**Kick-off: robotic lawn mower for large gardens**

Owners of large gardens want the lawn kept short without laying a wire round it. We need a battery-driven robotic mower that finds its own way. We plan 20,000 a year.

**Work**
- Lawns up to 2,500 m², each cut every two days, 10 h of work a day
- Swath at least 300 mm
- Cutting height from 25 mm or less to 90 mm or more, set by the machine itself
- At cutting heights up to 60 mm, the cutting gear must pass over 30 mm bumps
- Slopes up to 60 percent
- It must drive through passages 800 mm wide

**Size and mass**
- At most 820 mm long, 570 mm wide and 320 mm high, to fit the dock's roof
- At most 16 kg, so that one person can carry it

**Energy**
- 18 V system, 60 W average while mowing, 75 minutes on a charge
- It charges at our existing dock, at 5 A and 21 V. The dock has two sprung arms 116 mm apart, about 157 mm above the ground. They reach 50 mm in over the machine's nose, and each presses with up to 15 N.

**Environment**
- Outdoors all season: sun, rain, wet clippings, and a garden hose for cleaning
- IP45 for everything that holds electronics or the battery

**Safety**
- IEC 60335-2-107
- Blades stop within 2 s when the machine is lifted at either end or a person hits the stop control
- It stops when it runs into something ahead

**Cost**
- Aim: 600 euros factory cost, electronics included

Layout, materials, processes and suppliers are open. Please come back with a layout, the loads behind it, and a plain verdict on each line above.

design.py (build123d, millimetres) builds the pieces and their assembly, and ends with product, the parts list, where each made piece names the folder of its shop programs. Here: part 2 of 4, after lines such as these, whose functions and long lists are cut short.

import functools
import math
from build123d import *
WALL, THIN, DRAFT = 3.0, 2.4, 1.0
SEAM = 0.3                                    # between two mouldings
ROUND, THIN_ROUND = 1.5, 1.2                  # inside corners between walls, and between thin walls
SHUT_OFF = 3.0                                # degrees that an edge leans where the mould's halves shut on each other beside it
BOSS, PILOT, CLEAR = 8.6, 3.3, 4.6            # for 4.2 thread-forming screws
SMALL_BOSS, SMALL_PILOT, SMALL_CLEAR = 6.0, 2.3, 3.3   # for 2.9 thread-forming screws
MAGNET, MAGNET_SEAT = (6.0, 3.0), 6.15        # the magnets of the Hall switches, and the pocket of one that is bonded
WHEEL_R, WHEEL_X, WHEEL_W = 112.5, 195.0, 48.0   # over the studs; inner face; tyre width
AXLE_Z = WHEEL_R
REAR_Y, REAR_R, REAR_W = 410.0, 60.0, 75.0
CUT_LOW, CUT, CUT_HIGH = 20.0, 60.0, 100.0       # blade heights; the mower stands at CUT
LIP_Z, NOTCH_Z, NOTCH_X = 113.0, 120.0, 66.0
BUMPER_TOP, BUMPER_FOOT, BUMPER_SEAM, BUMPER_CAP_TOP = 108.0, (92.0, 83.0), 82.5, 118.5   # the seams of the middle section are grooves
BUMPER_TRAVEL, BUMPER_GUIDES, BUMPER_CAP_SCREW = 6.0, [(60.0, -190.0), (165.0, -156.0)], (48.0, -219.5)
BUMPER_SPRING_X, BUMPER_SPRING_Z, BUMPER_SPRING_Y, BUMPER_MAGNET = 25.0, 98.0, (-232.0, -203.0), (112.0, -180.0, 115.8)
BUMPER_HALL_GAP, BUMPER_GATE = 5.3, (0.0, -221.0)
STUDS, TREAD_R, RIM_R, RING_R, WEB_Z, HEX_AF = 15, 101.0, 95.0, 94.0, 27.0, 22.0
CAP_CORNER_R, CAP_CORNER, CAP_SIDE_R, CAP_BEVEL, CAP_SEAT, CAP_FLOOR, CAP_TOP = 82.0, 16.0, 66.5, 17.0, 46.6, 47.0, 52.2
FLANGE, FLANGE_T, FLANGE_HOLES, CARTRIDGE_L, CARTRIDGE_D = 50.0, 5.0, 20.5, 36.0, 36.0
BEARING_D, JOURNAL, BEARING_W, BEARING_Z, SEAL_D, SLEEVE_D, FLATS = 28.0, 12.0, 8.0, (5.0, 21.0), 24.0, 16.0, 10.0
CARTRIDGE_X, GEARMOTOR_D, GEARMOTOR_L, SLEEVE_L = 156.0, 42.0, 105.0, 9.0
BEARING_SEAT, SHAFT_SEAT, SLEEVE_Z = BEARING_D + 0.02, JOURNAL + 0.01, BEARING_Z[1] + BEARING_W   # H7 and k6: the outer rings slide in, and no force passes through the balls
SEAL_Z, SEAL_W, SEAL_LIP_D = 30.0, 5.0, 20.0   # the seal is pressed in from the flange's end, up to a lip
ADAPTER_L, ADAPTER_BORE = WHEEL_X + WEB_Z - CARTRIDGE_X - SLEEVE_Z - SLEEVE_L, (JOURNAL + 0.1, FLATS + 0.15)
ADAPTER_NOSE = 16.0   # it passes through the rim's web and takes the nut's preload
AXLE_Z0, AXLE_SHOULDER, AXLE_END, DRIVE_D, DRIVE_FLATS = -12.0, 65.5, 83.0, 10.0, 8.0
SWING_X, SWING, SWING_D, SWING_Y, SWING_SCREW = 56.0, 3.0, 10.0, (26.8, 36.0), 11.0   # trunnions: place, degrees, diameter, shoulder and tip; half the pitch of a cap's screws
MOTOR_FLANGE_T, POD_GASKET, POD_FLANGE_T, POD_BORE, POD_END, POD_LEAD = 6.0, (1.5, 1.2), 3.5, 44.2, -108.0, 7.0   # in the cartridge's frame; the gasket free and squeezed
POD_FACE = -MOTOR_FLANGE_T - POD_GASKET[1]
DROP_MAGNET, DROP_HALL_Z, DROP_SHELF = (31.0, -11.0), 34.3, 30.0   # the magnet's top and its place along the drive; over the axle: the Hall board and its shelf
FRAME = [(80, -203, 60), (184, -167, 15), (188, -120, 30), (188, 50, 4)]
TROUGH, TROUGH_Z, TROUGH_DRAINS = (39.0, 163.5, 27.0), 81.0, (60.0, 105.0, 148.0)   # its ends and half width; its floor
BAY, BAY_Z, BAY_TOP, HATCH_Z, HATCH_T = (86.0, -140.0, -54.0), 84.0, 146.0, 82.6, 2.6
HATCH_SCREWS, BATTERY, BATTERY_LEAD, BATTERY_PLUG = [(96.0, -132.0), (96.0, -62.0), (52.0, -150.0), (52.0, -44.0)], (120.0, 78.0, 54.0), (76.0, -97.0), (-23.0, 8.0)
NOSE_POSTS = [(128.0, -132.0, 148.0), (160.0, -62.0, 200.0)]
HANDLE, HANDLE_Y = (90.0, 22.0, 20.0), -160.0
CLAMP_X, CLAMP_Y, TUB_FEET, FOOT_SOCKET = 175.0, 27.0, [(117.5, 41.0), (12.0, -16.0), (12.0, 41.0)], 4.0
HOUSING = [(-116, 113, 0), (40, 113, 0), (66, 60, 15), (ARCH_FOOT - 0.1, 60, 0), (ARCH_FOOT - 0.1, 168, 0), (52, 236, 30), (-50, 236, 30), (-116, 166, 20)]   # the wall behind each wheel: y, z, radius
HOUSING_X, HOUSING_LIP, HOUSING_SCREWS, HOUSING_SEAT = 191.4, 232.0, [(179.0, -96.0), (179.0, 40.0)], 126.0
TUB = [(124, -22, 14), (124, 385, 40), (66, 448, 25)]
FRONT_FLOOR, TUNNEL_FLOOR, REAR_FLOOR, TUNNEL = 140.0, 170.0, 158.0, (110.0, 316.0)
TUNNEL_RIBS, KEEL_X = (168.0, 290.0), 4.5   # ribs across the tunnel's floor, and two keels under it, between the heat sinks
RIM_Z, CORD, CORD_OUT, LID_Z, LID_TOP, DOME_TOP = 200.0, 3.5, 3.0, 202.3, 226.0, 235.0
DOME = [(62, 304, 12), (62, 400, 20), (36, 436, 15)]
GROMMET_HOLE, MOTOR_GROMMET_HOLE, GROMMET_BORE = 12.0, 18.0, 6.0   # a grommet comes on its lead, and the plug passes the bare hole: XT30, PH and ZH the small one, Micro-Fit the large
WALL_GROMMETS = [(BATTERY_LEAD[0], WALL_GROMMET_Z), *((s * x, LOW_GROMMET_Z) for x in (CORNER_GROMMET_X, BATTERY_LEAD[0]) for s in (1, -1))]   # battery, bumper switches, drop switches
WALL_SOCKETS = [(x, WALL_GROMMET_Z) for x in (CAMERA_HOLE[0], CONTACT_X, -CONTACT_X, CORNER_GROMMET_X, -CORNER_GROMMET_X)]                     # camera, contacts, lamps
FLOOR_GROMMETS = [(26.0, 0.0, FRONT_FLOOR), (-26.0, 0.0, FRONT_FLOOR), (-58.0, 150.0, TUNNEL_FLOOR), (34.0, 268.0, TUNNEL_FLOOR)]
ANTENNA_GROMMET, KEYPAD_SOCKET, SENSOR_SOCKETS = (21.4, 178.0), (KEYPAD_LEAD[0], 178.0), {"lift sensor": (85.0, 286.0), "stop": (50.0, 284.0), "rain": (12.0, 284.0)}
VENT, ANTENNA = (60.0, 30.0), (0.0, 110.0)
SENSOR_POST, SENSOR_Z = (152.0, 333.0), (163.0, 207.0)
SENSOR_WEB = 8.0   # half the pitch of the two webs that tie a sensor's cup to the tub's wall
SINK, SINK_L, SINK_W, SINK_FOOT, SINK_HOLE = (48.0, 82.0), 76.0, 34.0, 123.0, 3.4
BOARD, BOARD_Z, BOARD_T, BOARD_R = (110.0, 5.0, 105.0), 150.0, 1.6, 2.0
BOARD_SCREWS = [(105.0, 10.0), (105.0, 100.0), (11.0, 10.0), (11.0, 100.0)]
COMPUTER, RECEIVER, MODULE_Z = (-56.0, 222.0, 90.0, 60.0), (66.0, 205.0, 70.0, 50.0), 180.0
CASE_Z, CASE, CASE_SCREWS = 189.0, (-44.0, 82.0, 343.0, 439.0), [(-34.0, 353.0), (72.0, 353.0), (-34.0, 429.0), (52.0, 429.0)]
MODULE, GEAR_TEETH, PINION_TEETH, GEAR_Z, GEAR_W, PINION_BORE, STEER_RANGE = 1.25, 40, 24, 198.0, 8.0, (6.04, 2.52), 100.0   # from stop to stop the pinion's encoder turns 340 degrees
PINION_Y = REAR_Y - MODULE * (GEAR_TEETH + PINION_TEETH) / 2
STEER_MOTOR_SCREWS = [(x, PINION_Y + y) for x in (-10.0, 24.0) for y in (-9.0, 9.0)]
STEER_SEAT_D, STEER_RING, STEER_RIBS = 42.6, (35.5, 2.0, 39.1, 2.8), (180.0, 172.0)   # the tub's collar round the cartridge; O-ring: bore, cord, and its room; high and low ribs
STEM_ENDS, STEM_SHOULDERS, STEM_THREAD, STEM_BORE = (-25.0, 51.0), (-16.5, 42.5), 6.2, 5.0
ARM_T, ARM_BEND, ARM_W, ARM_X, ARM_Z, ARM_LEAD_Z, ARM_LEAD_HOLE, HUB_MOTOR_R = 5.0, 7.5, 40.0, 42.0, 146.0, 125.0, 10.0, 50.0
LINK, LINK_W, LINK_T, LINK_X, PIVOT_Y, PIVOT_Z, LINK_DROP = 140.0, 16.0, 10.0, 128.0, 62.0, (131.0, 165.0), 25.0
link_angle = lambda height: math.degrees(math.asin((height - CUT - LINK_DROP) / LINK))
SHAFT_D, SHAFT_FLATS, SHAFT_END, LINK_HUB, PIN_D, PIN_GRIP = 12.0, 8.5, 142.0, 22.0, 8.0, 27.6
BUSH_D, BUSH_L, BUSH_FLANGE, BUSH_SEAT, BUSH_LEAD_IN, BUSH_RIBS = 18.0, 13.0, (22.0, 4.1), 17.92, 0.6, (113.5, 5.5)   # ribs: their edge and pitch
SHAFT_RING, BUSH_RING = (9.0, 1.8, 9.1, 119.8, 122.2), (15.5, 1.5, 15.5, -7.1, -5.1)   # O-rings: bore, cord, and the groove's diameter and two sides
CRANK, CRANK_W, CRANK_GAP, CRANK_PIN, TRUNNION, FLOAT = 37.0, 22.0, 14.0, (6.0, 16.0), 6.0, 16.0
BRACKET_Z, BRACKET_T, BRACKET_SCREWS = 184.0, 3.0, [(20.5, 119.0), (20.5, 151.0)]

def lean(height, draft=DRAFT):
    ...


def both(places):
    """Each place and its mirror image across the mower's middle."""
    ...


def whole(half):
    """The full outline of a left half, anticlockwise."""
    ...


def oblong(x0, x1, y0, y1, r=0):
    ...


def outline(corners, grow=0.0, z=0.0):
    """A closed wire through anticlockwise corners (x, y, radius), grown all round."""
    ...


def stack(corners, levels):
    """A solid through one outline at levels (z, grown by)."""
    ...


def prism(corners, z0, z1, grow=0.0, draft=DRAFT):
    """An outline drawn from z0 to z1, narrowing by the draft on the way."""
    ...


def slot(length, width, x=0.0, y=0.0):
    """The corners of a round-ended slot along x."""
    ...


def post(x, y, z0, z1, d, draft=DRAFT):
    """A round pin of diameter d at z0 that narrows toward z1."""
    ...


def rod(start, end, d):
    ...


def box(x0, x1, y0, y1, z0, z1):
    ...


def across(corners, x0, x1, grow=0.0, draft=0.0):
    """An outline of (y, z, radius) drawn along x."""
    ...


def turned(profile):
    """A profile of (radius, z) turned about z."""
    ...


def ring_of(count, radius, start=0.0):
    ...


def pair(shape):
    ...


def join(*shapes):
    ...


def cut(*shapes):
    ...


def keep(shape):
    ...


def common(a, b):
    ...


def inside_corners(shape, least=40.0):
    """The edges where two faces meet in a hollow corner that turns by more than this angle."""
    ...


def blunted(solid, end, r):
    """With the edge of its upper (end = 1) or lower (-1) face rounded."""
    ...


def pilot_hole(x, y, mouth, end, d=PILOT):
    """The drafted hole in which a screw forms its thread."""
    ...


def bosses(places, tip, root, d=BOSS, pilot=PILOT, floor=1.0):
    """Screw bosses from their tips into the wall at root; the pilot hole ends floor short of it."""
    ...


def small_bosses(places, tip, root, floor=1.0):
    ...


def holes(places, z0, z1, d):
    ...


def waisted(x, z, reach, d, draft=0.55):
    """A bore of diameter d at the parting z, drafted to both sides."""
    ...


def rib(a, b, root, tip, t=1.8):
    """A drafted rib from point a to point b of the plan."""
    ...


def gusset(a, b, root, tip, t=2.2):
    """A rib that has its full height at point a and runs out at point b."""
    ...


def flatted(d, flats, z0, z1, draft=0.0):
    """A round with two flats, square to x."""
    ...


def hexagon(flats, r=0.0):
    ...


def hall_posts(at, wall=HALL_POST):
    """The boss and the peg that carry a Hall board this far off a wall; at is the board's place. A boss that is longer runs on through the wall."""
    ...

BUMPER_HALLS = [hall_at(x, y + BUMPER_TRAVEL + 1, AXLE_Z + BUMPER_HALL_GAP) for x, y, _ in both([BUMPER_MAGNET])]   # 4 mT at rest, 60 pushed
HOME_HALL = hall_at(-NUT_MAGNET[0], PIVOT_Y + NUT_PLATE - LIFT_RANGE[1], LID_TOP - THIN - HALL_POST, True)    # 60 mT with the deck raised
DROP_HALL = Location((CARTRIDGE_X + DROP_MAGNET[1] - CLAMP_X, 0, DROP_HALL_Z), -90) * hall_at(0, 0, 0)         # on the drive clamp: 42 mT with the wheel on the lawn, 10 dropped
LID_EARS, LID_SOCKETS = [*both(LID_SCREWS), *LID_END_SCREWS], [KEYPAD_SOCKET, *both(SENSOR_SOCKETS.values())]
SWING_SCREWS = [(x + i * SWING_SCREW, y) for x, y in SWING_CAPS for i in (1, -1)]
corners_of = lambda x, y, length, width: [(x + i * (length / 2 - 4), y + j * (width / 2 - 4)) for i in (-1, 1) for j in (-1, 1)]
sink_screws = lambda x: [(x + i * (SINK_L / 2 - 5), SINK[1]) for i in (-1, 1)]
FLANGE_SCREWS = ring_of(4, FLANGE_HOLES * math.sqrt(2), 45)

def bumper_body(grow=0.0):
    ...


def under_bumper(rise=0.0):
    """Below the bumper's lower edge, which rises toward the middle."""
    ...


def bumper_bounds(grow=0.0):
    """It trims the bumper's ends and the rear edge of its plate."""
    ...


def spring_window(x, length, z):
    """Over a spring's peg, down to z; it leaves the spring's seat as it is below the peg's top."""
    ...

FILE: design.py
def make_bumper():
    """It slides on four bosses of the frame, and two springs hold it forward."""
    plate, (front, back) = BUMPER_TOP - WALL, BUMPER_SPRING_Y
    with BuildPart() as bumper:
        join(bumper_body())
        cut(bumper_body(-WALL), under_bumper())
        keep(bumper_bounds())
        cut(*(Pos(x, -233.6) * prism([(-0.7, -2, 0), (0.7, -2, 0), (0.45, 2.5, 0), (-0.45, 2.5, 0)], 110, 80, 0, 0) for x in (BUMPER_SEAM, -BUMPER_SEAM)))
        # Guide slots, spring seats, magnet posts, the pad of the sprue and the holes for the cap
        cut(*(prism(oblong(x - 4.9, x + 4.9, y - 4.3 - BUMPER_TRAVEL, y + 4.3, 4.2), plate - 1, BUMPER_TOP + 1, 0, 0) for x, y in both(BUMPER_GUIDES)))
        for x in (BUMPER_SPRING_X, -BUMPER_SPRING_X):
            join(*(common(rib((x + i, front - 5), (x + i, front), plate + 1, BUMPER_FOOT[0] + 0.5, 2), bumper_body(-1)) for i in (-3.5, 0, 3.5)))
            cut(spring_window(x, back + 7 - front, BUMPER_SPRING_Z))
            join(across([(front - 1, BUMPER_SPRING_Z - 3.2, 0), (front + 6, BUMPER_SPRING_Z - 2.6, 1), (front + 6, BUMPER_SPRING_Z + 2.6, 1), (front - 1, BUMPER_SPRING_Z + 3.2, 0)], x - 0.8, x + 0.8))
        for x, y, top in both([BUMPER_MAGNET]):
            join(post(x, y, plate + 1, top, 9.6, 0.6))
            cut(post(x, y, top - MAGNET[1], top + 1, MAGNET_SEAT, 0), post(x, y, plate - 1, top - MAGNET[1] - 2, 5.2))
        join(post(*BUMPER_GATE, plate + 1, BUMPER_MAGNET[2], 11, 6))
        cut(post(*BUMPER_GATE, plate - 1, BUMPER_MAGNET[2] - 2.6, 5.6, 6))
        holes(both([BUMPER_CAP_SCREW]), plate - 1, BUMPER_TOP + 1, SMALL_CLEAR)
    return bumper.part


def bumper_cap_body(grow=0.0):
    rows = [(BUMPER_TOP + min(grow, 0), BUMPER_SEAM - 2 + grow, -236.2 + grow * -0.6, -230.6 + grow * -0.6), (BUMPER_CAP_TOP + grow, NOTCH_X - 2 + grow * 0.4, -229 - grow * 0.4, -225 - grow * 0.4)]
    if grow:
        rows[0] = (rows[0][0], rows[0][1] + 1.6 * grow + 2.5, rows[0][2] - grow * 0.1, rows[0][3] - grow * 0.1)
    r = 3.5 if grow else 2
    return Solid.make_loft([outline(whole([(0, tip, 400), (x, corner, r), (x, -211.5 + grow - (z - BUMPER_TOP) / 20, r)]), 0, z) for z, x, tip, corner in rows], ruled=True)


def make_bumper_cap():
    """The raised middle section of the bumper."""
    with BuildPart() as cap:
        join(bumper_cap_body())
        cut(blunted(bumper_cap_body(-2.2), 1, THIN_ROUND))
        small_bosses(both([BUMPER_CAP_SCREW]), BUMPER_TOP, BUMPER_CAP_TOP - 1)
    return cap.part


# ================================================================ Wheels

def cap_outline():
    """Three blunt corners joined by bowed sides."""
    polar = [(r, math.radians(120 * k + a), radius) for k in range(3) for r, a, radius in ((CAP_CORNER_R, -CAP_CORNER, 5), (CAP_CORNER_R, CAP_CORNER, 5), (CAP_SIDE_R, 60, 280))]
    return [(r * math.cos(a), r * math.sin(a), radius) for r, a, radius in polar]


RING_ROUND, RING_BEAD, RING_CATCHES = 0.9, (92.25, 40.6), [(0, 7), (79, 3.6), (-79, 3.6)]   # each pair of catches: its y and half width
RIM_SKIN = [(RIM_R - 0.4, 0), (RIM_R, WEB_Z + 1.5), (RIM_R - 0.3, 46.5)]


def rim_keys(draft=0.6):
    """Ribs on the drum that drive the tyre."""
    return [Rot(0, 0, angle) * prism(oblong(RIM_R - 1.8, RIM_R + 1.6, -5, 5), WEB_Z + WALL / 2, 0, 0, draft) for angle in range(15, 360, 60)]


TYRE_HOOKS, HOOK_L = range(45, 360, 60), 7.0


def tyre_hooks(grow=0.0):
    """Lugs of the tyre in notches of the drum's inner edge: they keep it from walking off."""
    return [Rot(0, 0, angle) * prism(oblong(RIM_R - 3.5 - 5 * grow, RIM_R + 1, -6 - grow, 6 + grow), -grow, HOOK_L, 0, 2) for angle in TYRE_HOOKS]


def rim_windows():
    """Three windows for the ring's catches on the side of +x, drafted that way."""
    chord = lambda r, y: math.sqrt(r * r - y * y)
    return [across(oblong(y - half - 1.2, y + half + 1.2, 37.6, 41.5), chord(RIM_R + 2, max(abs(y) - half - 1.2, 0)), chord(RIM_R - 5, abs(y) + half + 1.2), 0.1, 0.6) for y, half in RING_CATCHES]


def make_wheel_rim():
    """A ribbed drum with a hexagon socket; six windows under the tyre catch the ring."""
    web = WEB_Z + WALL
    with BuildPart() as rim:
        join(turned([*RIM_SKIN, (92.3, 46.5), (91.5, 43), (91.35, web), (86.6, web), (86.4, CAP_SEAT), (84.7, CAP_SEAT), (84.5, web), (0, web), (0, WEB_Z), (91.8, WEB_Z), (92.1, 0)]))
        join(prism(hexagon(HEX_AF + 6.6, 4), WEB_Z + 1, 2, 0, 0.6), *rim_keys())
        join(*(rib((x * 0.14, y * 0.14), (x, y), WEB_Z + 1, 5, 2.3) for x, y in ring_of(12, 93.5)))
        cut(*tyre_hooks(0.2), *(half for window in rim_windows() for half in pair(window)))
        cut(stack(hexagon(HEX_AF, 0.5), [(WEB_Z, 0.05), (3, 0.3), (1.9, 0.9)]))
        holes([(0, 0)], WEB_Z - 1, web + 1, ADAPTER_NOSE + 0.3)
    return rim.part


def stud(z0, z1, angle, tip_r=WHEEL_R, foot_w=13.0):
    foot, tip = oblong(-foot_w / 2, foot_w / 2, z0, z1, 1.5), oblong(-3, 3, z0 + 2.5, z1 - 2.5, 1.2)
    tooth = Solid.make_loft([outline(foot, 0, 99), outline(tip, 0, tip_r)], ruled=True)
    return Rot(0, 0, angle) * (Plane.YZ * tooth)


def make_tyre():
    """Stretched over the rim's keys: a row of studs at each edge, and a row of notched bars between them, half a pitch on."""
    pitch = 360 / STUDS
    with BuildPart() as tyre:
        join(turned([(RIM_R - 0.5, 0), (RIM_R - 0.5, WHEEL_W), (99.5, WHEEL_W), (100.3, WHEEL_W - 1), (TREAD_R, WHEEL_W / 2), (100.3, 1), (99.5, 0)]))
        join(*(stud(z, z + 11.5, pitch * (k + 0.5)) for k in range(STUDS) for z in (0.8, WHEEL_W - 12.3)))
        join(*(stud(z, z + 14, pitch * k) for k in range(STUDS) for z in (8, WHEEL_W - 22)))
        join(*(stud(14, WHEEL_W - 14, pitch * k, WHEEL_R - 4, 12) for k in range(STUDS)))
        cut(*rim_keys(0))
        join(*tyre_hooks())
    return tyre.part


def make_wheel_ring():
    """It traps the cap. Its six catches are thumbed into the rim one by one, and prised out again to reach the nut."""
    with BuildPart() as ring:
        join(turned([(RING_R, 46.5), (RING_R - 0.1, 49.3), (88, 51), (55, 52.7), (55, 50.5), (87, 48.8), (89.4, 48), (89.55, 38), (91.1, 38), (91.3, 46.5)]))
        fillet(inside_corners(ring.part), RING_ROUND)
        bead = turned([(90.5, 38.2), (91.05, 38.2), RING_BEAD, (91.1, 41.8), (90.5, 41.8)])
        join(*(common(bead, box(-100, 100, y - half, y + half, 30, 50)) for y, half in RING_CATCHES))
        cut(prism(cap_outline(), 45, 55, 0, 0))
    return ring.part


def make_wheel_cap():
    """The three-cornered dish, on a flange that the ring hides."""
    shape = cap_outline()
    with BuildPart() as cap:
        join(post(0, 0, CAP_SEAT, CAP_SEAT + 2.2, 174))
        cut(prism(shape, 46, 49, -1.5, 0))
        join(stack(shape, [(CAP_SEAT, -SEAM), (CAP_TOP, -0.5)]))
        cut(stack(shape, [(46, -2.4), (CAP_TOP + 1, -2.6)]))
        join(stack(shape, [(CAP_FLOOR - 2.2, 0.4 - CAP_BEVEL), (CAP_TOP - 2.2, -1.6), (CAP_TOP - 0.2, -1.6)]))
        cut(stack(shape, [(CAP_FLOOR, -CAP_BEVEL), (CAP_TOP + 0.1, -1.7)]))
    return cap.part


def make_wheel_adapter():
    """From the axle's flats to the rim's hexagon; the nut seats on its nose, and clamps it and the seal's sleeve against the bearing."""
    with BuildPart() as adapter:
        join(prism(hexagon(HEX_AF, 1.5), 0, ADAPTER_L - 0.5, 0, 0), prism(hexagon(HEX_AF, 1.5), ADAPTER_L - 0.5, ADAPTER_L, -0.25, 45))
        join(post(0, 0, ADAPTER_L - 1, ADAPTER_L + WALL, ADAPTER_NOSE, 0))
        cut(flatted(*ADAPTER_BORE, -1, ADAPTER_L + WALL + 1))
    return adapter.part


def make_rear_tyre():
    """A rubber drum with long rounded lugs round its middle and short ones at its edges."""
    def lug(z, half, angle):
        foot, tip = oblong(-6, 6, z - half, z + half, 5.5), oblong(-3, 3, z - half + 4, z + half - 4, 2.5)
        return Rot(0, 0, angle) * (Plane.YZ * Solid.make_loft([outline(foot, 0, 53), outline(tip, 0, REAR_R)], ruled=True))
    half = REAR_W / 2
    with BuildPart() as tyre:
        join(turned([(HUB_MOTOR_R, -half), (53, -half), (54.3, 1.5 - half), (55, 0), (54.3, half - 1.5), (53, half), (HUB_MOTOR_R, half)]))
        join(*(lug(0, 17, 30 * k) for k in range(12)), *(lug(z, 8, 30 * k + 15) for k in range(12) for z in (-26, 26)))
    return tyre.part


# ================================================================ Chassis

def cartridge_seat(grow, x0, x1):
    """The cone of a bearing cartridge between two x, on the left."""
    r = lambda x: CARTRIDGE_D / 2 - lean(x - CARTRIDGE_X - FLANGE_T) + grow
    return Solid.make_cone(r(x0), r(x1), x1 - x0, Plane((x0, 0, AXLE_Z), z_dir=(1, 0, 0)))


def bay_outline():
    return oblong(-BAY[0], BAY[0], BAY[1], BAY[2], 8)


def tower(x, y, z, grow=0.0):
    """A hollow post of the frame that carries the nose; grow is negative for its inside."""
    return post(x, y, z + grow, AXLE_Z - 1 + 2 * grow, 16.6 + 2 * grow, -1.2)


def frame_bounds(grow=0.0):
    """The frame's outline, drawn away from its plate's underside; below it, it trims the open ends of the cartridges' slots."""
    under = AXLE_Z - WALL
    return stack(whole(FRAME), [(under - 35, grow - lean(35, SHUT_OFF)), (under, grow), (under + 100, grow - lean(100))])


SLOT_END = FRAME[2][0] - 1.1   # at its floor
SLOT_Z = AXLE_Z - (SLOT_END - SWING_X) * math.tan(math.radians(SWING)) - CARTRIDGE_D / 2 + lean(SLOT_END - CARTRIDGE_X - FLANGE_T)   # the cartridge drops onto this floor


def trough_rooms(grow=0.0, top=AXLE_Z + 1):
    """The hollows in which the left drive swings: the trough, the open-ended slot of the cartridge, and the seats of the trunnions."""
    inner, outer, half = TROUGH
    trough = blunted(prism(oblong(inner, outer, -half, half, 4), top, TROUGH_Z - grow, grow, 0.65), -1, WALL + grow)
    side, reach = CARTRIDGE_D / 2 + 0.4 + grow, SWING_Y[1] + 0.6 + grow
    slot_room = across(whole([(side - 6 - grow * 0.6, SLOT_Z - grow, WALL + grow), (side - 0.3, SLOT_Z + 6 - grow * 0.4, WALL + grow), (side, top, 0)]), outer - 3, WHEEL_X)
    seats = common(rod((SWING_X, -reach - 1, AXLE_Z), (SWING_X, reach + 1, AXLE_Z), SWING_D + 0.2 + 2 * grow), prism(oblong(SWING_X - 12, SWING_X + 12, -reach, reach), top, AXLE_Z - 12, 0, 2))
    return [trough, slot_room, seats]


def grip(grow=0.0):
    """The finger pocket of the carrying handle, open downward."""
    shape = oblong(-HANDLE[0] / 2, HANDLE[0] / 2, HANDLE_Y - HANDLE[1] / 2, HANDLE_Y + HANDLE[1] / 2, 8)
    return stack(shape, [(AXLE_Z - WALL + grow * 0.4, grow), (AXLE_Z + HANDLE[2] - 3 + grow * 0.4, grow - 1), (AXLE_Z + HANDLE[2] + grow, grow * 0.4 - 4)])

def make_front_frame():
    """Carries the two drives in drained troughs, the battery in its bay, the bumper, the nose and the tub."""
    under = AXLE_Z - WALL
    with BuildPart() as frame:
        # The plate, and the walls of troughs, battery bay, carrying handle and the posts for the nose
        *walls, seats = trough_rooms(WALL, AXLE_Z - 1)
        join(prism(whole(FRAME), under, AXLE_Z, 15, 0))
        for part in walls:
            join(*pair(part))
        join(blunted(prism(bay_outline(), under, BAY_TOP, 2.9, 0.6), 1, ROUND + WALL), prism(bay_outline(), under, BAY_Z, 2.9, 0.6))
        join(grip(2.6), *(tower(*at) for at in both(NOSE_POSTS)))
        fillet(ShapeList(inside_corners(frame.part)).filter_by_position(Axis.Z, under - 0.1, AXLE_Z + 0.1), ROUND)
        keep(frame_bounds())
        # The trunnions' seats, the ribs that tie the troughs across the middle, the bosses of the drives' caps and clamps, and the drains
        join(*pair(seats))
        inner, side = TROUGH[0], TROUGH[2] - 1
        tie = across(whole([(0.9, TROUGH_Z + 7, 0), (1.1, under + 0.05, THIN_ROUND), (3, under + 0.05, 0), (3, under + 1, 0)]), -inner, inner)   # rounded at its root
        join(Pos(0, side) * tie, Pos(0, -side) * tie, *pair(rib((21, -side), (21, FRAME[3][1] - 3), under + 1, AXLE_Z - 16, 2.2)))
        join(*(rib((x, i * (CARTRIDGE_D / 2 + 2)), (x, i * (CLAMP_Y - 3)), under + 1, AXLE_Z - 11, 2.2) for x in (CLAMP_X, -CLAMP_X) for i in (1, -1)))
        bosses([*SWING_SCREWS, *((x, i * CLAMP_Y) for x in (CLAMP_X, -CLAMP_X) for i in (1, -1))], AXLE_Z - 12, AXLE_Z - 1, floor=-2)
        for part in trough_rooms():
            cut(*pair(part))
        cut(*(prism(oblong(x - 6, x + 6, -16, 16, 5), TROUGH_Z - WALL - 1, TROUGH_Z + 1, 0, 0) for x, in both((x,) for x in TROUGH_DRAINS)))
        bosses(both(HOUSING_SCREWS), HOUSING_SEAT - 0.04, AXLE_Z - 1, floor=0.3)
        # Battery bay
        cut(blunted(prism(bay_outline(), BAY_Z, BAY_TOP - WALL, 0, 0.6), 1, ROUND))
        holes([BATTERY_LEAD], BAY_TOP - 5, BAY_TOP + 1, GROMMET_HOLE)
        bosses(both(HATCH_SCREWS), HATCH_Z, under + 1, floor=1.5)
        join(*(rib((x, y), (x, -40), AXLE_Z - 1, AXLE_Z + 12, 2.2) for x, y in both([(104, -156), (182, -112)])))
        join(rib((-183, -39), (183, -39), AXLE_Z - 1, AXLE_Z + 16, 2.2))
        # Carrying handle, posts for the nose, holes for the tub and the sockets that square it to the axle
        cut(grip())
        cut(*(blunted(tower(*at, -2.6), 1, THIN_ROUND) for at in both(NOSE_POSTS)))
        for x, y, z in both(NOSE_POSTS):
            holes([(x, y)], z - 4, z + 1, CLEAR)
        for x, y in both(TUB_FEET[:1]):
            socket = slot(BOSS + 2, BOSS + 0.1, x, y)
            join(prism(socket, AXLE_Z - 1, AXLE_Z + FOOT_SOCKET, 2.4))
            cut(stack(socket, [(AXLE_Z, 0), (AXLE_Z + FOOT_SOCKET - 0.8, 0.05), (AXLE_Z + FOOT_SOCKET + 0.1, 0.7)]))
        holes(both(TUB_FEET), under - 1, AXLE_Z + 1, CLEAR)
        # Guides and spring seats of the bumper, and its sensors
        for x, y in both(BUMPER_GUIDES):
            join(post(x, y, under + 1, BUMPER_TOP + 0.2, 13), post(x, y, under, BUMPER_TOP - WALL - 0.2, 8.6, 0), post(x, y, AXLE_Z - 1, AXLE_Z + 6, BOSS))
        cut(*(pilot_hole(x, y, z, under) for x, y in both(BUMPER_GUIDES) for z in (BUMPER_TOP - 4, AXLE_Z + 7)))
        seat = BUMPER_SPRING_Y[1]
        for x in (BUMPER_SPRING_X, -BUMPER_SPRING_X):
            join(prism(oblong(x - 6, x + 6, seat - 0.15, seat + 3.5), under, BUMPER_FOOT[0], 0, 0.6))
            join(across([(seat + 1, BUMPER_SPRING_Z - 3.2, 0), (seat + 1, BUMPER_SPRING_Z + 3.2, 0), (seat - 6, BUMPER_SPRING_Z + 2.6, 1), (seat - 6, BUMPER_SPRING_Z - 2.6, 1)], x - 0.8, x + 0.8))
        cut(*(prism(oblong(x - 5.8, x + 5.8, y - 5.8, y + 5.8 + BUMPER_TRAVEL, 5), under - 1, AXLE_Z + 1, 0, 0) for x, y, _ in both([BUMPER_MAGNET])))
        for at in BUMPER_HALLS:
            hall_posts(at, BUMPER_HALL_GAP)
    return frame.part


def clamp_seat(grow=0.0):
    return Pos(-CLAMP_X, 0, -AXLE_Z - 0.1) * cartridge_seat(grow + 0.1, CLAMP_X - 15, CLAMP_X + 15)


SHELF = oblong(-30, -9, -14.5, 14.5, 1.5)


def make_drive_clamp():
    """A saddle over a bearing cartridge: the mower's weight rests on it. Its shelf holds the drop switch over the drive's magnet."""
    with BuildPart() as clamp:
        join(prism(oblong(-11, 11, -CLAMP_Y - 7, CLAMP_Y + 7, 4), 0, 4))
        join(common(clamp_seat(3.4), prism(oblong(-10.8, 10.8, -30, 30), 1, 30)))
        for x in (-9.5, 7.5):
            join(Solid.make_loft([outline(oblong(x - 1.1, x + 1.1, -32, 32), 0, 3), outline(oblong(x - 0.85, x + 0.85, -8, 8), 0, 24)], ruled=True))
        web = 14.7 + lean(DROP_SHELF - 7.5, SHUT_OFF)   # half its width at the foot
        join(Solid.make_loft([outline(oblong(-10.85, -8.2, -web, web), 0, 7), outline(oblong(-11.1, -8.55, -14.7, 14.7), 0, DROP_SHELF - 0.5)], ruled=True))
        join(prism(SHELF, DROP_SHELF - 2.5, DROP_SHELF).cut(prism(oblong(-40, -23.5, -5.6, 5.6, 1), DROP_SHELF - 3, DROP_SHELF + 1, 0, 0)))
        hall_posts(DROP_HALL, DROP_HALL_Z - DROP_SHELF)
        cut(clamp_seat())
        holes([(0, CLAMP_Y), (0, -CLAMP_Y)], 0, 5, CLEAR)
    return clamp.part


def swing_cap_seat(grow=0.0):
    return rod((0, -6, 0), (0, 6, 0), SWING_D + 0.2 + 2 * grow)


def make_swing_cap():
    """It keeps a trunnion in its seat against the drive's torque."""
    half = (SWING_Y[1] - SWING_Y[0]) / 2
    with BuildPart() as cap:
        join(prism(slot(2 * SWING_SCREW + 10, 2 * half), 0, 4), common(swing_cap_seat(1.8), prism(oblong(-9, 9, 0.2 - half, half - 0.2), 1, 10)))
        cut(swing_cap_seat())
        holes([(SWING_SCREW, 0), (-SWING_SCREW, 0)], 0, 5, CLEAR)
    return cap.part


def pod_body(depth=0.0):
    """The can of a motor housing, sunk by depth."""
    return post(0, 0, POD_FACE + depth, POD_END - WALL + depth * WALL / THIN, POD_BORE + 2 * (THIN - depth + lean(depth, 0.55)), 0.55)


DROP_MAGNET_SEAT = Location((DROP_MAGNET[0], 0, DROP_MAGNET[1]), (0, -90, 0))


def make_motor_housing():
    """A can over a drive's gearmotor, in the cartridge's frame, with x up. Four pads stop it against its gasket; a lug holds the magnet of the drop switch."""
    (top, along), (shoulder, tip), pivot = DROP_MAGNET, SWING_Y, SWING_X - CARTRIDGE_X
    with BuildPart() as housing:
        join(pod_body(), prism(oblong(-FLANGE / 2, FLANGE / 2, -FLANGE / 2, FLANGE / 2, 6), POD_FACE, POD_FACE - POD_FLANGE_T))
        join(*(post(x, y, POD_FACE - 1, -MOTOR_FLANGE_T, 7.2) for x, y in FLANGE_SCREWS))
        join(prism(oblong(POD_BORE / 2 + 1, top + 1.5, -4.7, 4.7, 1), POD_FACE, along - 5))
        for side in (1, -1):
            at = Plane((0, 0, pivot), x_dir=(1, 0, 0), z_dir=(0, side, 0))
            join(at * post(0, 0, 20, shoulder, SWING_D + 5), at * post(0, 0, shoulder, tip, SWING_D, 0.55))
            cut(at * post(0, 0, tip, POD_BORE / 2 + 1.5, SWING_D - 5, 0.55))
        cut(pod_body(THIN), across(oblong(-MAGNET_SEAT / 2, MAGNET_SEAT / 2, along - MAGNET_SEAT / 2, POD_FACE + 4, 3), top - MAGNET[1] - 0.1, top))
        holes(FLANGE_SCREWS, POD_FACE - POD_FLANGE_T - 1, 0, 4.4)
        holes([(POD_LEAD, 0)], POD_END - WALL - 1, POD_END + 1, MOTOR_GROMMET_HOLE)
    return housing.part


def wheel_housing():
    """The left one: it closes the arch toward the deck, returns behind the tyre, and stands on two forked lugs."""
    inner, (rear, foot, _), shoulder = HOUSING_X - THIN, HOUSING[3], HOUSING[4][1]
    with BuildPart() as housing:
        join(across(HOUSING, HOUSING_X, inner, 0, DRAFT), across(oblong(rear - THIN - 0.3, rear, foot, shoulder - 8), HOUSING_X, HOUSING_LIP, 0, 0.6))
        cut(rod((inner - 1, 0, AXLE_Z), (HOUSING_X + 1, 0, AXLE_Z), CARTRIDGE_D + 3))
        for x, y in HOUSING_SCREWS:
            rise = lean(inner - x, 0.6)
            join(across(oblong(y - 9, y + 9, HOUSING_SEAT - rise, HOUSING_SEAT + WALL + rise), inner, x - 6, 0, 0.6))
            join(*(across(oblong(y + i - 0.9, y + i + 0.9, HOUSING_SEAT + 1, HOUSING_SEAT + 45), inner, inner - 7, 0, 0.6) for i in (-7, 7)))
            cut(prism(oblong(x - 12, x + CLEAR / 2, y - CLEAR / 2, y + CLEAR / 2, 2.2), HOUSING_SEAT - 1, HOUSING_SEAT + WALL + 1, 0, 0))
    return housing.part


def make_left_wheel_housing():
    return wheel_housing()


def make_right_wheel_housing():
    return mirror(wheel_housing(), Plane.YZ)


BAY_Y = (BAY[1] + BAY[2]) / 2


def hatch_outline():
    """Notched in front, for the fingers in the handle."""
    return whole([(42, BAY[1] - 7, 3), (42, BAY[1] - 17, 3), (BAY[0] + 17, BAY[1] - 17, 10), (BAY[0] + 17, BAY[2] + 17, 10)])


def make_battery_hatch():
    """A deep rim keeps it flat between its eight screws; its ribs place the gasket and the pack."""
    with BuildPart() as hatch:
        join(prism(hatch_outline(), HATCH_Z - HATCH_T, HATCH_Z))
        join(prism(hatch_outline(), HATCH_Z - 1, HATCH_Z + 11, -0.1, 0.6).cut(prism(hatch_outline(), HATCH_Z - 1, HATCH_Z + 12, -1.9, -0.6)))
        join(*(rib((x, BAY_Y - 20), (x, BAY_Y + 20), HATCH_Z - 1, HATCH_Z + 14) for x in (BATTERY[0] / 2 + 1.1, -BATTERY[0] / 2 - 1.1)))
        join(*(rib((-40, y), (40, y), HATCH_Z - 1, HATCH_Z + 8, 1.6) for y in (BAY_Y + i * (BATTERY[1] / 2 + 1) for i in (1, -1))))
        join(*(rib((x, BAY_Y - 24), (x, BAY_Y + 24), HATCH_Z - 1, HATCH_Z + 4, 1.6) for x in (BAY[0] + HATCH_GASKET[0] + 1, -BAY[0] - HATCH_GASKET[0] - 1)))
        join(rib((-36, BAY[2] + HATCH_GASKET[0] + 1), (36, BAY[2] + HATCH_GASKET[0] + 1), HATCH_Z - 1, HATCH_Z + 4, 1.6))
        holes(both(HATCH_SCREWS), HATCH_Z - 4, HATCH_Z + 1, CLEAR)
    return hatch.part


HATCH_GASKET, SINK_GASKET, THERMAL_PAD = (4.5, -0.7, 2.0), (2.0, 1.4), (1.5, 1.1)   # outer and inner edge about the bay, thickness; thickness free and squeezed, twice


def make_hatch_gasket():
    with BuildPart() as gasket:
        with BuildSketch():
            RectangleRounded(2 * (BAY[0] + HATCH_GASKET[0]), BAY[2] - BAY[1] + 2 * HATCH_GASKET[0], 8 + HATCH_GASKET[0])
            RectangleRounded(2 * (BAY[0] + HATCH_GASKET[1]), BAY[2] - BAY[1] + 2 * HATCH_GASKET[1], 8 + HATCH_GASKET[1], mode=Mode.SUBTRACT)
        extrude(amount=HATCH_GASKET[2])
    return gasket.part


def tub_body(depth=0.0):
    """The tub under its rim, sunk by depth: a deep well in front, the tunnel over the deck, a shallow well behind."""
    front, back = TUNNEL
    under = [(-60, 100, 0), (500, 100, 0), (500, REAR_FLOOR, 0), (back + 1, REAR_FLOOR, 5), (back, TUNNEL_FLOOR, 2), (front + 1, TUNNEL_FLOOR, 2), (front, FRONT_FLOOR, 5), (-60, FRONT_FLOOR, 0)]
    return prism(whole(TUB), RIM_Z + depth, 120, lean(depth) - depth).cut(across(under, -200, 200, depth)).solid()


def ear_at(x, y):
    """The place of a lid screw's ear, with x pointing away from the wall."""
    wall = outline(whole(TUB)).closest_points(Vertex(x, y, 0))[0]
    return Location((x, y, 0), math.degrees(math.atan2(y - wall.Y, x - wall.X)))


def rim_flange(z0, z1):
    """The flange of tub or lid, with an ear at each screw."""
    ear = prism([(-11, -8.75, 0), (8.75, -8.75, 8.6), (8.75, 8.75, 8.6), (-11, 8.75, 0)], z0, z1)
    return prism(whole(TUB), z0, z1, CORD_OUT + 4.5).fuse(*(ear_at(x, y) * ear for x, y in LID_EARS)).clean()


def sink_window(z0, z1, grow=0.0, draft=0.0):
    return prism(oblong(-SINK_L / 2 + 12, SINK_L / 2 - 12, -SINK_W / 2 + 7, SINK_W / 2 - 7, 4), z0, z1, grow, draft)


def sensor_cup(x, y, grow=0.0):
    return post(x, y, RIM_Z + (grow < 0), SENSOR_Z[0] - THIN - grow, 34 + 2 * grow, 1.5)


LUGS = [LINK_X + LINK_T + 0.3 - PIN_GRIP + 0.3, LINK_X - 8.2]   # inner faces of the two plates that carry a lower link
STEER_STOPS = [(40 * math.cos(math.radians(a)), REAR_Y + 40 * math.sin(math.radians(a))) for a in (STEER_RANGE + 41, -STEER_RANGE - 41)]


def steering_bore():
    """The cone that takes the steering's cartridge, under the room of its O-ring."""
    r, top, (_, _, room, deep) = CARTRIDGE_D / 2 + 0.1, CASE_Z - FLANGE_T, STEER_RING
    return Pos(0, REAR_Y) * turned([(0, REAR_FLOOR - 1), (r - lean(top - REAR_FLOOR + 1), REAR_FLOOR - 1), (r - lean(deep), top - deep), (room / 2, top - deep), (room / 2, top - 0.7), (room / 2 + 0.5, top), (0, top)])


def bush_seat():
    """Through the left wall and its three ribs, with a lead-in for the bush's O-ring."""
    mouth = TUB[0][0] - lean(RIM_Z - PIVOT_Z[1]) - BUSH_LEAD_IN
    return Pos(0, PIVOT_Y, PIVOT_Z[1]) * (Plane.YZ * turned([(0, BUSH_RIBS[0] - 1), (BUSH_SEAT / 2, BUSH_RIBS[0] - 1), (BUSH_SEAT / 2, mouth), (BUSH_SEAT / 2 + 1, mouth + 1.5), (0, mouth + 1.5)]))


def make_tub():
    """The sealed chassis, with the groove for the lid's cord in its rim."""
    front, tunnel, rear, within = FRONT_FLOOR + WALL, TUNNEL_FLOOR + WALL, REAR_FLOOR + WALL, tub_body(WALL / 2)
    with BuildPart() as tub:
        join(tub_body(), rim_flange(RIM_Z - WALL, RIM_Z), *(sensor_cup(x, y) for x, y in both([SENSOR_POST])))
        join(*(prism(oblong(x - 24, x - 8, y - 12, y + 12) if x > 0 else oblong(x + 8, x + 24, y - 12, y + 12), RIM_Z - WALL, RIM_Z) for x, y in both([SENSOR_POST])))
        for grow in (CORD_OUT - 1.9, CORD_OUT + 3.6):
            join(prism(whole(TUB), RIM_Z, LID_Z, grow).cut(prism(whole(TUB), RIM_Z - 1, LID_Z + 1, grow - 1.7, -1)))
        for y in (SENSOR_POST[1] - SENSOR_WEB, SENSOR_POST[1] + SENSOR_WEB):
            join(*pair(rib((TUB[1][0] - WALL, y), (SENSOR_POST[0], y), RIM_Z - 1, SENSOR_Z[0], 2.2)))
        cut(tub_body(WALL), *(sensor_cup(x, y, -THIN) for x, y in both([SENSOR_POST])))
        join(*(post(x, y, RIM_Z - 1, LID_Z, BOSS) for x, y in LID_EARS))
        join(*(ear_at(x, y) * rib((-15.5, 0), (-3, 0), RIM_Z - 1, RIM_Z - 10.5, 2.2) for x, y in LID_EARS))
        bosses(LID_EARS, RIM_Z - 11, RIM_Z - 1, floor=-4)
        holes(both([SENSOR_POST]), SENSOR_Z[0] - 4, SENSOR_Z[0] + 1, CLEAR)
        holes(both([(SENSOR_POST[0] + 11, SENSOR_POST[1])]), SENSOR_Z[0] - 4, SENSOR_Z[0] + 1, 4)
        # Underneath: feet tied by webs and gussets, lugs of the lower links, windows of the heat sinks, steering stops
        (outer, back), (inner, fore), _ = TUB_FEET
        root, tip = FRONT_FLOOR + 1, AXLE_Z + FOOT_SOCKET + 1
        join(rib((-outer, back), (outer, back), root, tip, 2.4), rib((-inner, fore), (inner, fore), root, tip, 2.4), *pair(rib((inner, fore), (inner, back), root, tip, 2.4)))
        for x, end in ((outer, 10), (inner, 60)):
            join(*pair(gusset((x, back + math.copysign(2.5, end - back)), (x, end), root, tip + 0.5)))
        bosses(both(TUB_FEET), AXLE_Z, FRONT_FLOOR + 1, floor=1.5)
        # The deck hangs on the lift's posts: the keels tie the floor under them to the tunnel's step and the feet's web, and end level with the fins
        keel = across([(back, SINK_FOOT, 0), (TUNNEL[0], SINK_FOOT, 0), (TUNNEL_RIBS[0], TUNNEL_FLOOR + 1, 0), (back, TUNNEL_FLOOR + 1, 0)], 0, 2 * KEEL_X)
        join(*pair(common(keel, rib((KEEL_X, back), (KEEL_X, TUNNEL_RIBS[0]), TUNNEL_FLOOR + 1, tip, 2.4)).cut(within)))
        for x in LUGS:
            lug = across([(PIVOT_Y - 9, PIVOT_Z[0] - 9, 7), (PIVOT_Y + 9, PIVOT_Z[0] - 9, 7), (PIVOT_Y + 12, FRONT_FLOOR + 1, 0), (PIVOT_Y - 12, FRONT_FLOOR + 1, 0)], x - 1, x + 4)
            join(*pair(common(lug, prism(oblong(x - 0.1, x + 3.1, 40, 80), FRONT_FLOOR + 1, 115, 0, 0.6))))
        cut(*pair(rod((100, PIVOT_Y, PIVOT_Z[0]), (130, PIVOT_Y, PIVOT_Z[0]), PIN_D + 0.2)))
        join(*(half for y in (PIVOT_Y + i * BUSH_RIBS[1] for i in (-1, 0, 1)) for half in pair(rib((BUSH_RIBS[0], y), (TUB[0][0] - 2, y), front - 1, PIVOT_Z[1] + 14, 2.2))))
        cut(*pair(bush_seat()))
        for x in (SINK[0], -SINK[0]):
            cut(Pos(x, SINK[1]) * sink_window(FRONT_FLOOR - 1, front + 1, 0.5))
            join(*(post(*at, FRONT_FLOOR + 1, end, SMALL_BOSS + 0.2) for at in sink_screws(x) for end in (front + 4.5, FRONT_FLOOR - SINK_GASKET[1])))
            cut(*(pilot_hole(*at, FRONT_FLOOR - SINK_GASKET[1], front + 3, SMALL_PILOT) for at in sink_screws(x)))
        bosses(STEER_STOPS, ARM_Z + 1, REAR_FLOOR + 1, 10, 5, 1.5)
        # Inside: posts of the boards, the lift and the steering case; ribs; holes for the grommets
        small_bosses(both(BOARD_SCREWS), BOARD_Z, front - 1)
        small_bosses(corners_of(*COMPUTER) + corners_of(*RECEIVER), MODULE_Z, tunnel - 1)
        join(*pair(rib(*BRACKET_SCREWS, tunnel - 1, BRACKET_Z - 1, 2.2)))
        bosses(both(BRACKET_SCREWS), BRACKET_Z, tunnel - 1, floor=0.3)
        join(*(rib((-122, y), (122, y), tunnel - 1, tunnel + 6, 2) for y in TUNNEL_RIBS))
        for x, y, z in FLOOR_GROMMETS:
            holes([(x, y)], z - 1, z + WALL + 1, MOTOR_GROMMET_HOLE)
        cut(*(rod((x, TUB[0][1] - 2, z), (x, TUB[0][1] + 6, z), GROMMET_HOLE) for x, z in WALL_GROMMETS + WALL_SOCKETS))
        # The tail wheel's mount: a collar round the cartridge, tied by ribs to the walls and to the posts of the steering case
        (right, left, *behind), (high, low) = CASE_SCREWS, STEER_RIBS
        webs = [((-124, REAR_Y), (124, REAR_Y), high), ((0, REAR_Y), (0, 450), high), ((-14, REAR_Y - 12), right, high), (right, (-124, right[1]), high), (left, (124, left[1]), low), (left, (left[0], REAR_Y), low)]
        webs += [((x, y), (x, TUNNEL[1] - 6), high) for x, y in (right, left)] + [((x, REAR_Y), (x, 450), high) for x, _ in behind]
        for a, b, top in webs:
            join(common(rib(a, b, rear - 1, top, 2.4), within))
        join(post(0, REAR_Y, rear - 1, CASE_Z - FLANGE_T - 0.3, STEER_SEAT_D, 0.6))
        bosses(CASE_SCREWS, CASE_Z, rear - 1)
        cut(steering_bore())
    return tub.part


def lid_body(depth=0.0):
    return stack(whole(TUB), [(LID_Z - depth, -1 - depth), (LID_TOP - 3 - depth * 0.4, -1.6 - depth), (LID_TOP - depth, -4.6 - depth * 0.4)]).fuse(prism(whole(DOME), LID_TOP - 5, DOME_TOP - depth, -depth, 3))


def make_lid():
    with BuildPart() as lid:
        join(lid_body(), rim_flange(LID_Z, LID_Z + WALL))
        cut(lid_body(THIN))
        join(*(rib((-120, y), (120, y), LID_TOP - 1, LID_TOP - 7) for y in (12, 160, 262)))
        join(*(ear_at(x, y) * gusset((-16.5, side), (3, side), LID_Z + 2, LID_Z + 11, 2) for x, y in LID_EARS for side in (5.8, -5.8)))
        holes(LID_EARS, LID_Z - 1, LID_Z + 4, CLEAR)
        holes([*LID_SOCKETS, ANTENNA_GROMMET, VENT], LID_TOP - 4, LID_TOP + 1, GROMMET_HOLE)
        small_bosses([(ANTENNA[0] + i * 42, ANTENNA[1]) for i in (1, -1)], LID_TOP + 7, LID_TOP - 1)
        hall_posts(HOME_HALL)
    return lid.part


def make_heat_sink():
    """z = 0 is the flange's face, which two bosses of the tub stop against its gasket; the pedestal reaches up to the board, and the fins hang in the open."""
    top, foot = (z - FRONT_FLOOR + SINK_GASKET[1] for z in (BOARD_Z - THERMAL_PAD[1], SINK_FOOT))
    with BuildPart() as sink:
        join(prism(oblong(-SINK_L / 2, SINK_L / 2, -SINK_W / 2, SINK_W / 2, 5), -3, 0, 0, 2), sink_window(0, top, 0, 2))
        cut(*(prism(oblong(9 * k - 2.9, 9 * k + 2.9, -7, 7, 1.5), -3, top - 3, 0, 3) for k in range(-2, 3)))
        join(*(prism(oblong(9 * k + 3, 9 * k + 6, -SINK_W / 2 + 2, SINK_W / 2 - 2, 1.2), -3, foot, 0, 2.4) for k in range(-3, 3)))
        holes([(x, 0) for x, _ in sink_screws(0)], -4, 1, SINK_HOLE)
    return sink.part


SINK_GASKET_EDGES, SINK_GASKET_HOLE = [(SINK_L + 2, SINK_W, 5), (SINK_L - 23, SINK_W - 13, 4.5)], 6.4


def make_sink_gasket():
    with BuildPart() as gasket:
        with BuildSketch():
            RectangleRounded(*SINK_GASKET_EDGES[0])
            RectangleRounded(*SINK_GASKET_EDGES[1], mode=Mode.SUBTRACT)
            with Locations(*((x, 0) for x, _ in sink_screws(0))):
                Circle(SINK_GASKET_HOLE / 2, mode=Mode.SUBTRACT)
        extrude(amount=SINK_GASKET[0])
    return gasket.part


# ================================================================ Drives and steering

CARTRIDGE_BORE = [(BEARING_D / 2 + 0.5, 0), (BEARING_SEAT / 2, 0.5), (BEARING_SEAT / 2, SLEEVE_Z), (SEAL_D / 2 + 0.5, SLEEVE_Z), (SEAL_D / 2, SLEEVE_Z + 0.8), (SEAL_D / 2, SEAL_Z + SEAL_W),
                  (SEAL_LIP_D / 2, SEAL_Z + SEAL_W), (SEAL_LIP_D / 2, CARTRIDGE_L)]


def make_bearing_cartridge(stock=0.0):
    """Two 6001 bearings and a 16 x 24 seal in line; stock is what the casting leaves for the lathe."""
    shoulder, lip = SLEEVE_Z - stock, SEAL_Z + SEAL_W - stock
    with BuildPart() as cartridge:
        join(prism(oblong(-FLANGE / 2, FLANGE / 2, -FLANGE / 2, FLANGE / 2, 6), -stock, FLANGE_T, 0, 1.5), post(0, 0, FLANGE_T, CARTRIDGE_L, CARTRIDGE_D))
        if stock:
            cut(turned([(0, -1), (BEARING_D / 2 - 0.2, -1), (BEARING_D / 2 - 0.85, shoulder), (SEAL_D / 2 - 0.3, shoulder), (SEAL_D / 2 - 0.5, lip), (SEAL_LIP_D / 2 - 0.3, lip), (SEAL_LIP_D / 2 - 0.4, CARTRIDGE_L), (0, CARTRIDGE_L)]))
        else:
            cut(turned([(0, 0), *CARTRIDGE_BORE, (0, CARTRIDGE_L)]))
            holes(FLANGE_SCREWS, -1, FLANGE_T + 1, 4)
    return cartridge.part


def cut_flats(flats, z0, z1):
    cut(box(flats / 2, 10, -10, 10, z0, z1), box(-flats / 2, -10, -10, 10, z0, z1))


COLLAR = (BEARING_Z[0] + BEARING_W, BEARING_Z[1])
COLLAR_PROFILE = [(SHAFT_SEAT / 2, COLLAR[0]), (SLEEVE_D / 2, COLLAR[0]), (SLEEVE_D / 2, COLLAR[1]), (SHAFT_SEAT / 2, COLLAR[1])]
AXLE_PROFILE = [(DRIVE_D / 2 - 0.5, AXLE_Z0), (DRIVE_D / 2, AXLE_Z0 + 0.5), (DRIVE_D / 2, 3), (SHAFT_SEAT / 2, 4), *COLLAR_PROFILE, (SHAFT_SEAT / 2, AXLE_SHOULDER - 1), (5, AXLE_SHOULDER), (5, AXLE_END - 1), (4, AXLE_END)]
STEM_PROFILE = [(4, STEM_ENDS[0]), (5, STEM_ENDS[0] + 1), (5, STEM_SHOULDERS[0]), (SHAFT_SEAT / 2, STEM_SHOULDERS[0] + 1), *COLLAR_PROFILE, (SHAFT_SEAT / 2, STEM_SHOULDERS[1] - 1), (5, STEM_SHOULDERS[1]), (5, STEM_ENDS[1] - 1), (4, STEM_ENDS[1])]
AXLE_FLATS = [(DRIVE_FLATS, AXLE_Z0, 1.0), (FLATS, SLEEVE_Z + SLEEVE_L - 1, AXLE_SHOULDER)]
STEM_FLATS = [(FLATS, STEM_SHOULDERS[0], BEARING_Z[0] + 0.5), (FLATS, CARTRIDGE_L, STEM_SHOULDERS[1])]


def make_wheel_axle():
    """Flats at one end enter the gearmotor, those at the other drive the adapter; M10 for the wheel's nut."""
    with BuildPart() as axle:
        join(turned([(0, AXLE_Z0), *AXLE_PROFILE, (0, AXLE_END)]))
        for flats in AXLE_FLATS:
            cut_flats(*flats)
    return axle.part


def make_steering_stem():
    """Hollow for the hub motor's lead; flats and M10 at each end, for the gear and the arm."""
    with BuildPart() as stem:
        join(turned([(STEM_BORE / 2, STEM_ENDS[0]), *STEM_PROFILE, (STEM_BORE / 2, STEM_ENDS[1])]))
        for flats in STEM_FLATS:
            cut_flats(*flats)
    return stem.part


def case_outline():
    return oblong(*CASE[:3], CASE[3], 10)[:2] + [(CASE[1], CASE[3] - 25, 10), (CASE[1] - 23, CASE[3], 10), (CASE[0], CASE[3], 10)]


def make_steering_case():
    """It sets the pinion's distance from the stem; its spigot centres the cartridge and retains the upper bearing."""
    top = CASE_Z + WALL
    with BuildPart() as case:
        join(blunted(prism(case_outline(), CASE_Z - 7, top), 1, THIN_ROUND + 2.2))
        cut(blunted(prism(case_outline(), CASE_Z - 8, CASE_Z, -2.2), 1, THIN_ROUND))
        join(Pos(0, REAR_Y, CASE_Z) * turned([(0, 1), (BEARING_D / 2 - 0.05, 1), (BEARING_D / 2 - 0.05, -4.3), (BEARING_D / 2 - 0.5, -4.8), (0, -4.8)]))
        fillet(inside_corners(case.part), 0.5)   # within the lead-in of the cartridge's bore
        cut(post(0, REAR_Y, CASE_Z - 6, top + 1, 23, 0.6))
        holes([(0, PINION_Y)], CASE_Z - 1, top + 1, 10.1)
        holes(CASE_SCREWS + [(x, REAR_Y + y) for x, y in FLANGE_SCREWS], CASE_Z - 1, top + 1, CLEAR)
        holes(STEER_MOTOR_SCREWS, CASE_Z - 1, top + 1, 3.4)
    return case.part

def teeth(count, z0, z1):
    """A spur gear with 20 degree involute teeth, one of them on +x."""
    pitch = MODULE * count / 2
    base, tip, root = pitch * math.cos(math.radians(20)), pitch + MODULE, pitch - 1.25 * MODULE
    roll = lambda r: math.tan(a := math.acos(min(base / r, 1))) - a
    half = lambda r: (math.pi * MODULE / 2 - 0.12) / (2 * pitch) + roll(pitch) - roll(r)
    at = lambda r, a: Vector(r * math.cos(a), r * math.sin(a), z0)
    start, edges = max(base, root), []
    flank = (start, (start + tip) / 2, tip)
    for k in range(count):
        a, step = 2 * math.pi * k / count, 2 * math.pi / count
        edges += [Edge.make_three_point_arc(*(at(r, a + side * half(r)) for r in flank)) for side in (-1, 1)]
        gap = [at(r, angle) for r, angle in ((start, a + half(start)), (root, a + half(start)), (root, a + step - half(start)), (start, a + step - half(start)))]
        edges += [Edge.make_line(at(tip, a - half(tip)), at(tip, a + half(tip))), *(Edge.make_line(p, q) for p, q in zip(gap, gap[1:]) if (p - q).length > 1e-6)]
    return Solid.extrude(Face(Wire(edges)), (0, 0, z1 - z0))


GEAR_HUB = GEAR_Z - CASE_Z + BEARING_Z[0]


def make_steering_gear():
    with BuildPart() as gear:
        join(teeth(GEAR_TEETH, 0, GEAR_W))
        cut(post(0, 0, -1, GEAR_W - 3, MODULE * GEAR_TEETH - 8, 1))
        join(post(0, 0, GEAR_W - 1, -GEAR_HUB, 17.4, 0.6), *(rib((x * 0.35, y * 0.35), (x, y), GEAR_W - 2, 1) for x, y in ring_of(6, MODULE * GEAR_TEETH / 2 - 3)))
        cut(*(flatted(JOURNAL + 0.05, FLATS + 0.05, 0, z, -0.55) for z in (-GEAR_HUB - 1, GEAR_W + 1)))
    return gear.part


def d_shaft(d, flat, z0, z1):
    return post(0, 0, z0, z1, d, 0).cut(box(flat, d, -d, d, z0, z1)).solid()


def make_steering_pinion():
    with BuildPart() as pinion:
        join(teeth(PINION_TEETH, 0, GEAR_W))
        cut(d_shaft(*PINION_BORE, -1, GEAR_W + 1))
    return pinion.part


def make_rear_arm():
    """Bent from plate: under the stem, and down one side of the wheel. z = 0 is its underside at the stem."""
    drop, half = REAR_R - ARM_Z, ARM_W / 2
    with BuildPart() as arm:
        join(Plane.XZ * prism([(-half, 0, 0), (ARM_X, 0, ARM_BEND), (ARM_X, drop - half, 0), (ARM_X + ARM_T, drop - half, 0), (ARM_X + ARM_T, ARM_T, ARM_BEND + ARM_T), (-half, ARM_T, 0)], -half, half, 0, 0))
        keep(prism(oblong(-half, 100, -half, half, half - 5), -120, 10, 0, 0))
        keep(across(oblong(-half, half, drop - half, 60, half - 5), -50, 60))
        cut(flatted(JOURNAL + 0.2, FLATS + 0.2, -1, ARM_T + 1))
        cut(Pos(0, 0, drop) * (Plane.YZ * flatted(JOURNAL + 0.2, FLATS + 0.2, ARM_X - 1, ARM_X + ARM_T + 1)))
        cut(rod((ARM_X - 1, 0, ARM_LEAD_Z - ARM_Z), (ARM_X + ARM_T + 1, 0, ARM_LEAD_Z - ARM_Z), ARM_LEAD_HOLE))
    return arm.part


# ================================================================ Lift and deck

def link_bar(front_hub):
    """A link along x from its front pivot, ribbed on both faces; its thickness runs from z = 0."""
    mid, shape = LINK_T / 2, slot(LINK + LINK_W, LINK_W, LINK / 2)
    with BuildPart() as link:
        join(stack(shape, [(0, -0.1), (mid, 0), (LINK_T, -0.1)]))
        for k in range(4):
            pocket = oblong(1 + k * LINK / 4, (k + 1) * LINK / 4 - 1, 2.6 - LINK_W / 2, LINK_W / 2 - 2.6, 1.2)
            cut(prism(pocket, -1, mid - 1.5), prism(pocket, LINK_T + 1, mid + 1.5))
        join(*(post(x, 0, mid, z, LINK_W - 1.6) for x in (0, LINK) for z in (0, LINK_T)))
        if front_hub:
            join(post(0, 0, 0, -front_hub, 14))
        cut(*waisted(LINK, mid, LINK_T, PIN_D + 0.2))
    return link.part


def make_upper_link():
    with BuildPart() as link:
        add(link_bar(0))
        join(*(post(0, 0, LINK_T / 2, z, LINK_HUB) for z in (0, LINK_T)))
        cut(*(prism(oblong(x - 1.1, x + 1.1, -3.6, 3.6, 1), z, LINK_T / 2 + way) for x in (7.7, -7.7) for z, way in ((-1, -1), (LINK_T + 1, 1))))
        cut(flatted(SHAFT_D + 0.1, SHAFT_FLATS + 0.1, -1, LINK_T + 1))
    return link.part


def make_lower_link():
    with BuildPart() as link:
        add(link_bar(4.7))
        cut(*waisted(0, LINK_T / 2, LINK_T, PIN_D + 0.2))
    return link.part


CLIP_X, CLIP = LINK_X + LINK_T + 0.1, {4: (9.0, 0.7), 6: (12.0, 0.7), 8: (16.0, 1.0)}   # DIN 6799 by groove: outside, thickness


CLIP_GROOVE, PIN_WAY = (8.0, CLIP_X, CLIP_X + 1.1), Vector(0, 1, 0).rotate(Axis.Z, -link_angle(CUT))


def grooved(outside, d, z0, z1):
    return [(outside / 2, z0), (d / 2, z0), (d / 2, z1), (outside / 2, z1)]


def make_lift_shaft():
    """Flats for the upper links, grooves for their clips and for the O-rings, and the tapped hole of the crank's pin."""
    half = [*grooved(SHAFT_D, *SHAFT_RING[2:]), *grooved(SHAFT_D, *CLIP_GROOVE), (SHAFT_D / 2, SHAFT_END - 0.5), (SHAFT_D / 2 - 0.5, SHAFT_END), (0, SHAFT_END)]
    with BuildPart() as shaft:
        join(turned([*((r, -z) for r, z in half[::-1]), *half]))
        for side in (1, -1):
            cut_flats(SHAFT_FLATS, side * (LINK_X - 0.1), side * (SHAFT_END + 1))
        cut(rod(PIN_WAY * -SHAFT_D, PIN_WAY * SHAFT_D, CRANK_PIN[0]))
    return shaft.part


BUSH_BORE = SHAFT_D + 0.1
BUSH_PROFILE = [(BUSH_D / 2 - 0.6, -BUSH_L), (BUSH_D / 2, 1.5 - BUSH_L), (BUSH_D / 2, -BUSH_FLANGE[1]), (BUSH_FLANGE[0] / 2, -BUSH_FLANGE[1]), (BUSH_FLANGE[0] / 2, 0)]


def make_lift_bush():
    """z = 0 is its outer face, where the link keeps it in the tub's wall; a groove takes the O-ring that seals it there."""
    with BuildPart() as bush:
        join(turned([(BUSH_BORE / 2, BUSH_LEAD_IN - BUSH_L), (BUSH_BORE / 2 + BUSH_LEAD_IN, -BUSH_L), *BUSH_PROFILE[:2], *grooved(BUSH_D, *BUSH_RING[2:]), *BUSH_PROFILE[2:], (BUSH_BORE / 2, 0)]))
    return bush.part


PIN_PROFILE = [(0, 2.4), (6, 2.4), (6.5, 1.9), (6.5, 0), (PIN_D / 2, 0), *((r, -PIN_GRIP - z) for r, z in ((PIN_D / 2, 0), (3, 0), (3, 0.8), (PIN_D / 2, 0.8), (PIN_D / 2, 2.8), (PIN_D / 2 - 0.6, 3.4), (0, 3.4)))]


def make_link_pin():
    with BuildPart() as pin:
        join(turned(PIN_PROFILE))
    return pin.part


def crank_gap(reach=CRANK + 10):
    return Plane.XZ * prism(oblong(-13, 13, -CRANK_GAP / 2, CRANK_GAP / 2), -4, -reach, 0, -0.6)


def crank_fan():
    """The pin's room, with a round bed at each end."""
    r, reach = CRANK_PIN[0] / 2 + 0.03, LINK_HUB / 2 + 1
    ends = [Vector(0, reach, 0).rotate(Axis.Z, angle) for angle in (0, FLOAT)]
    return [*(rod(end * 0.3, end, 2 * r) for end in ends), prism([(0, 0, 0), *((end.X, end.Y, 0) for end in ends)], -r - 0.1, r + 0.1, 0, 0)]
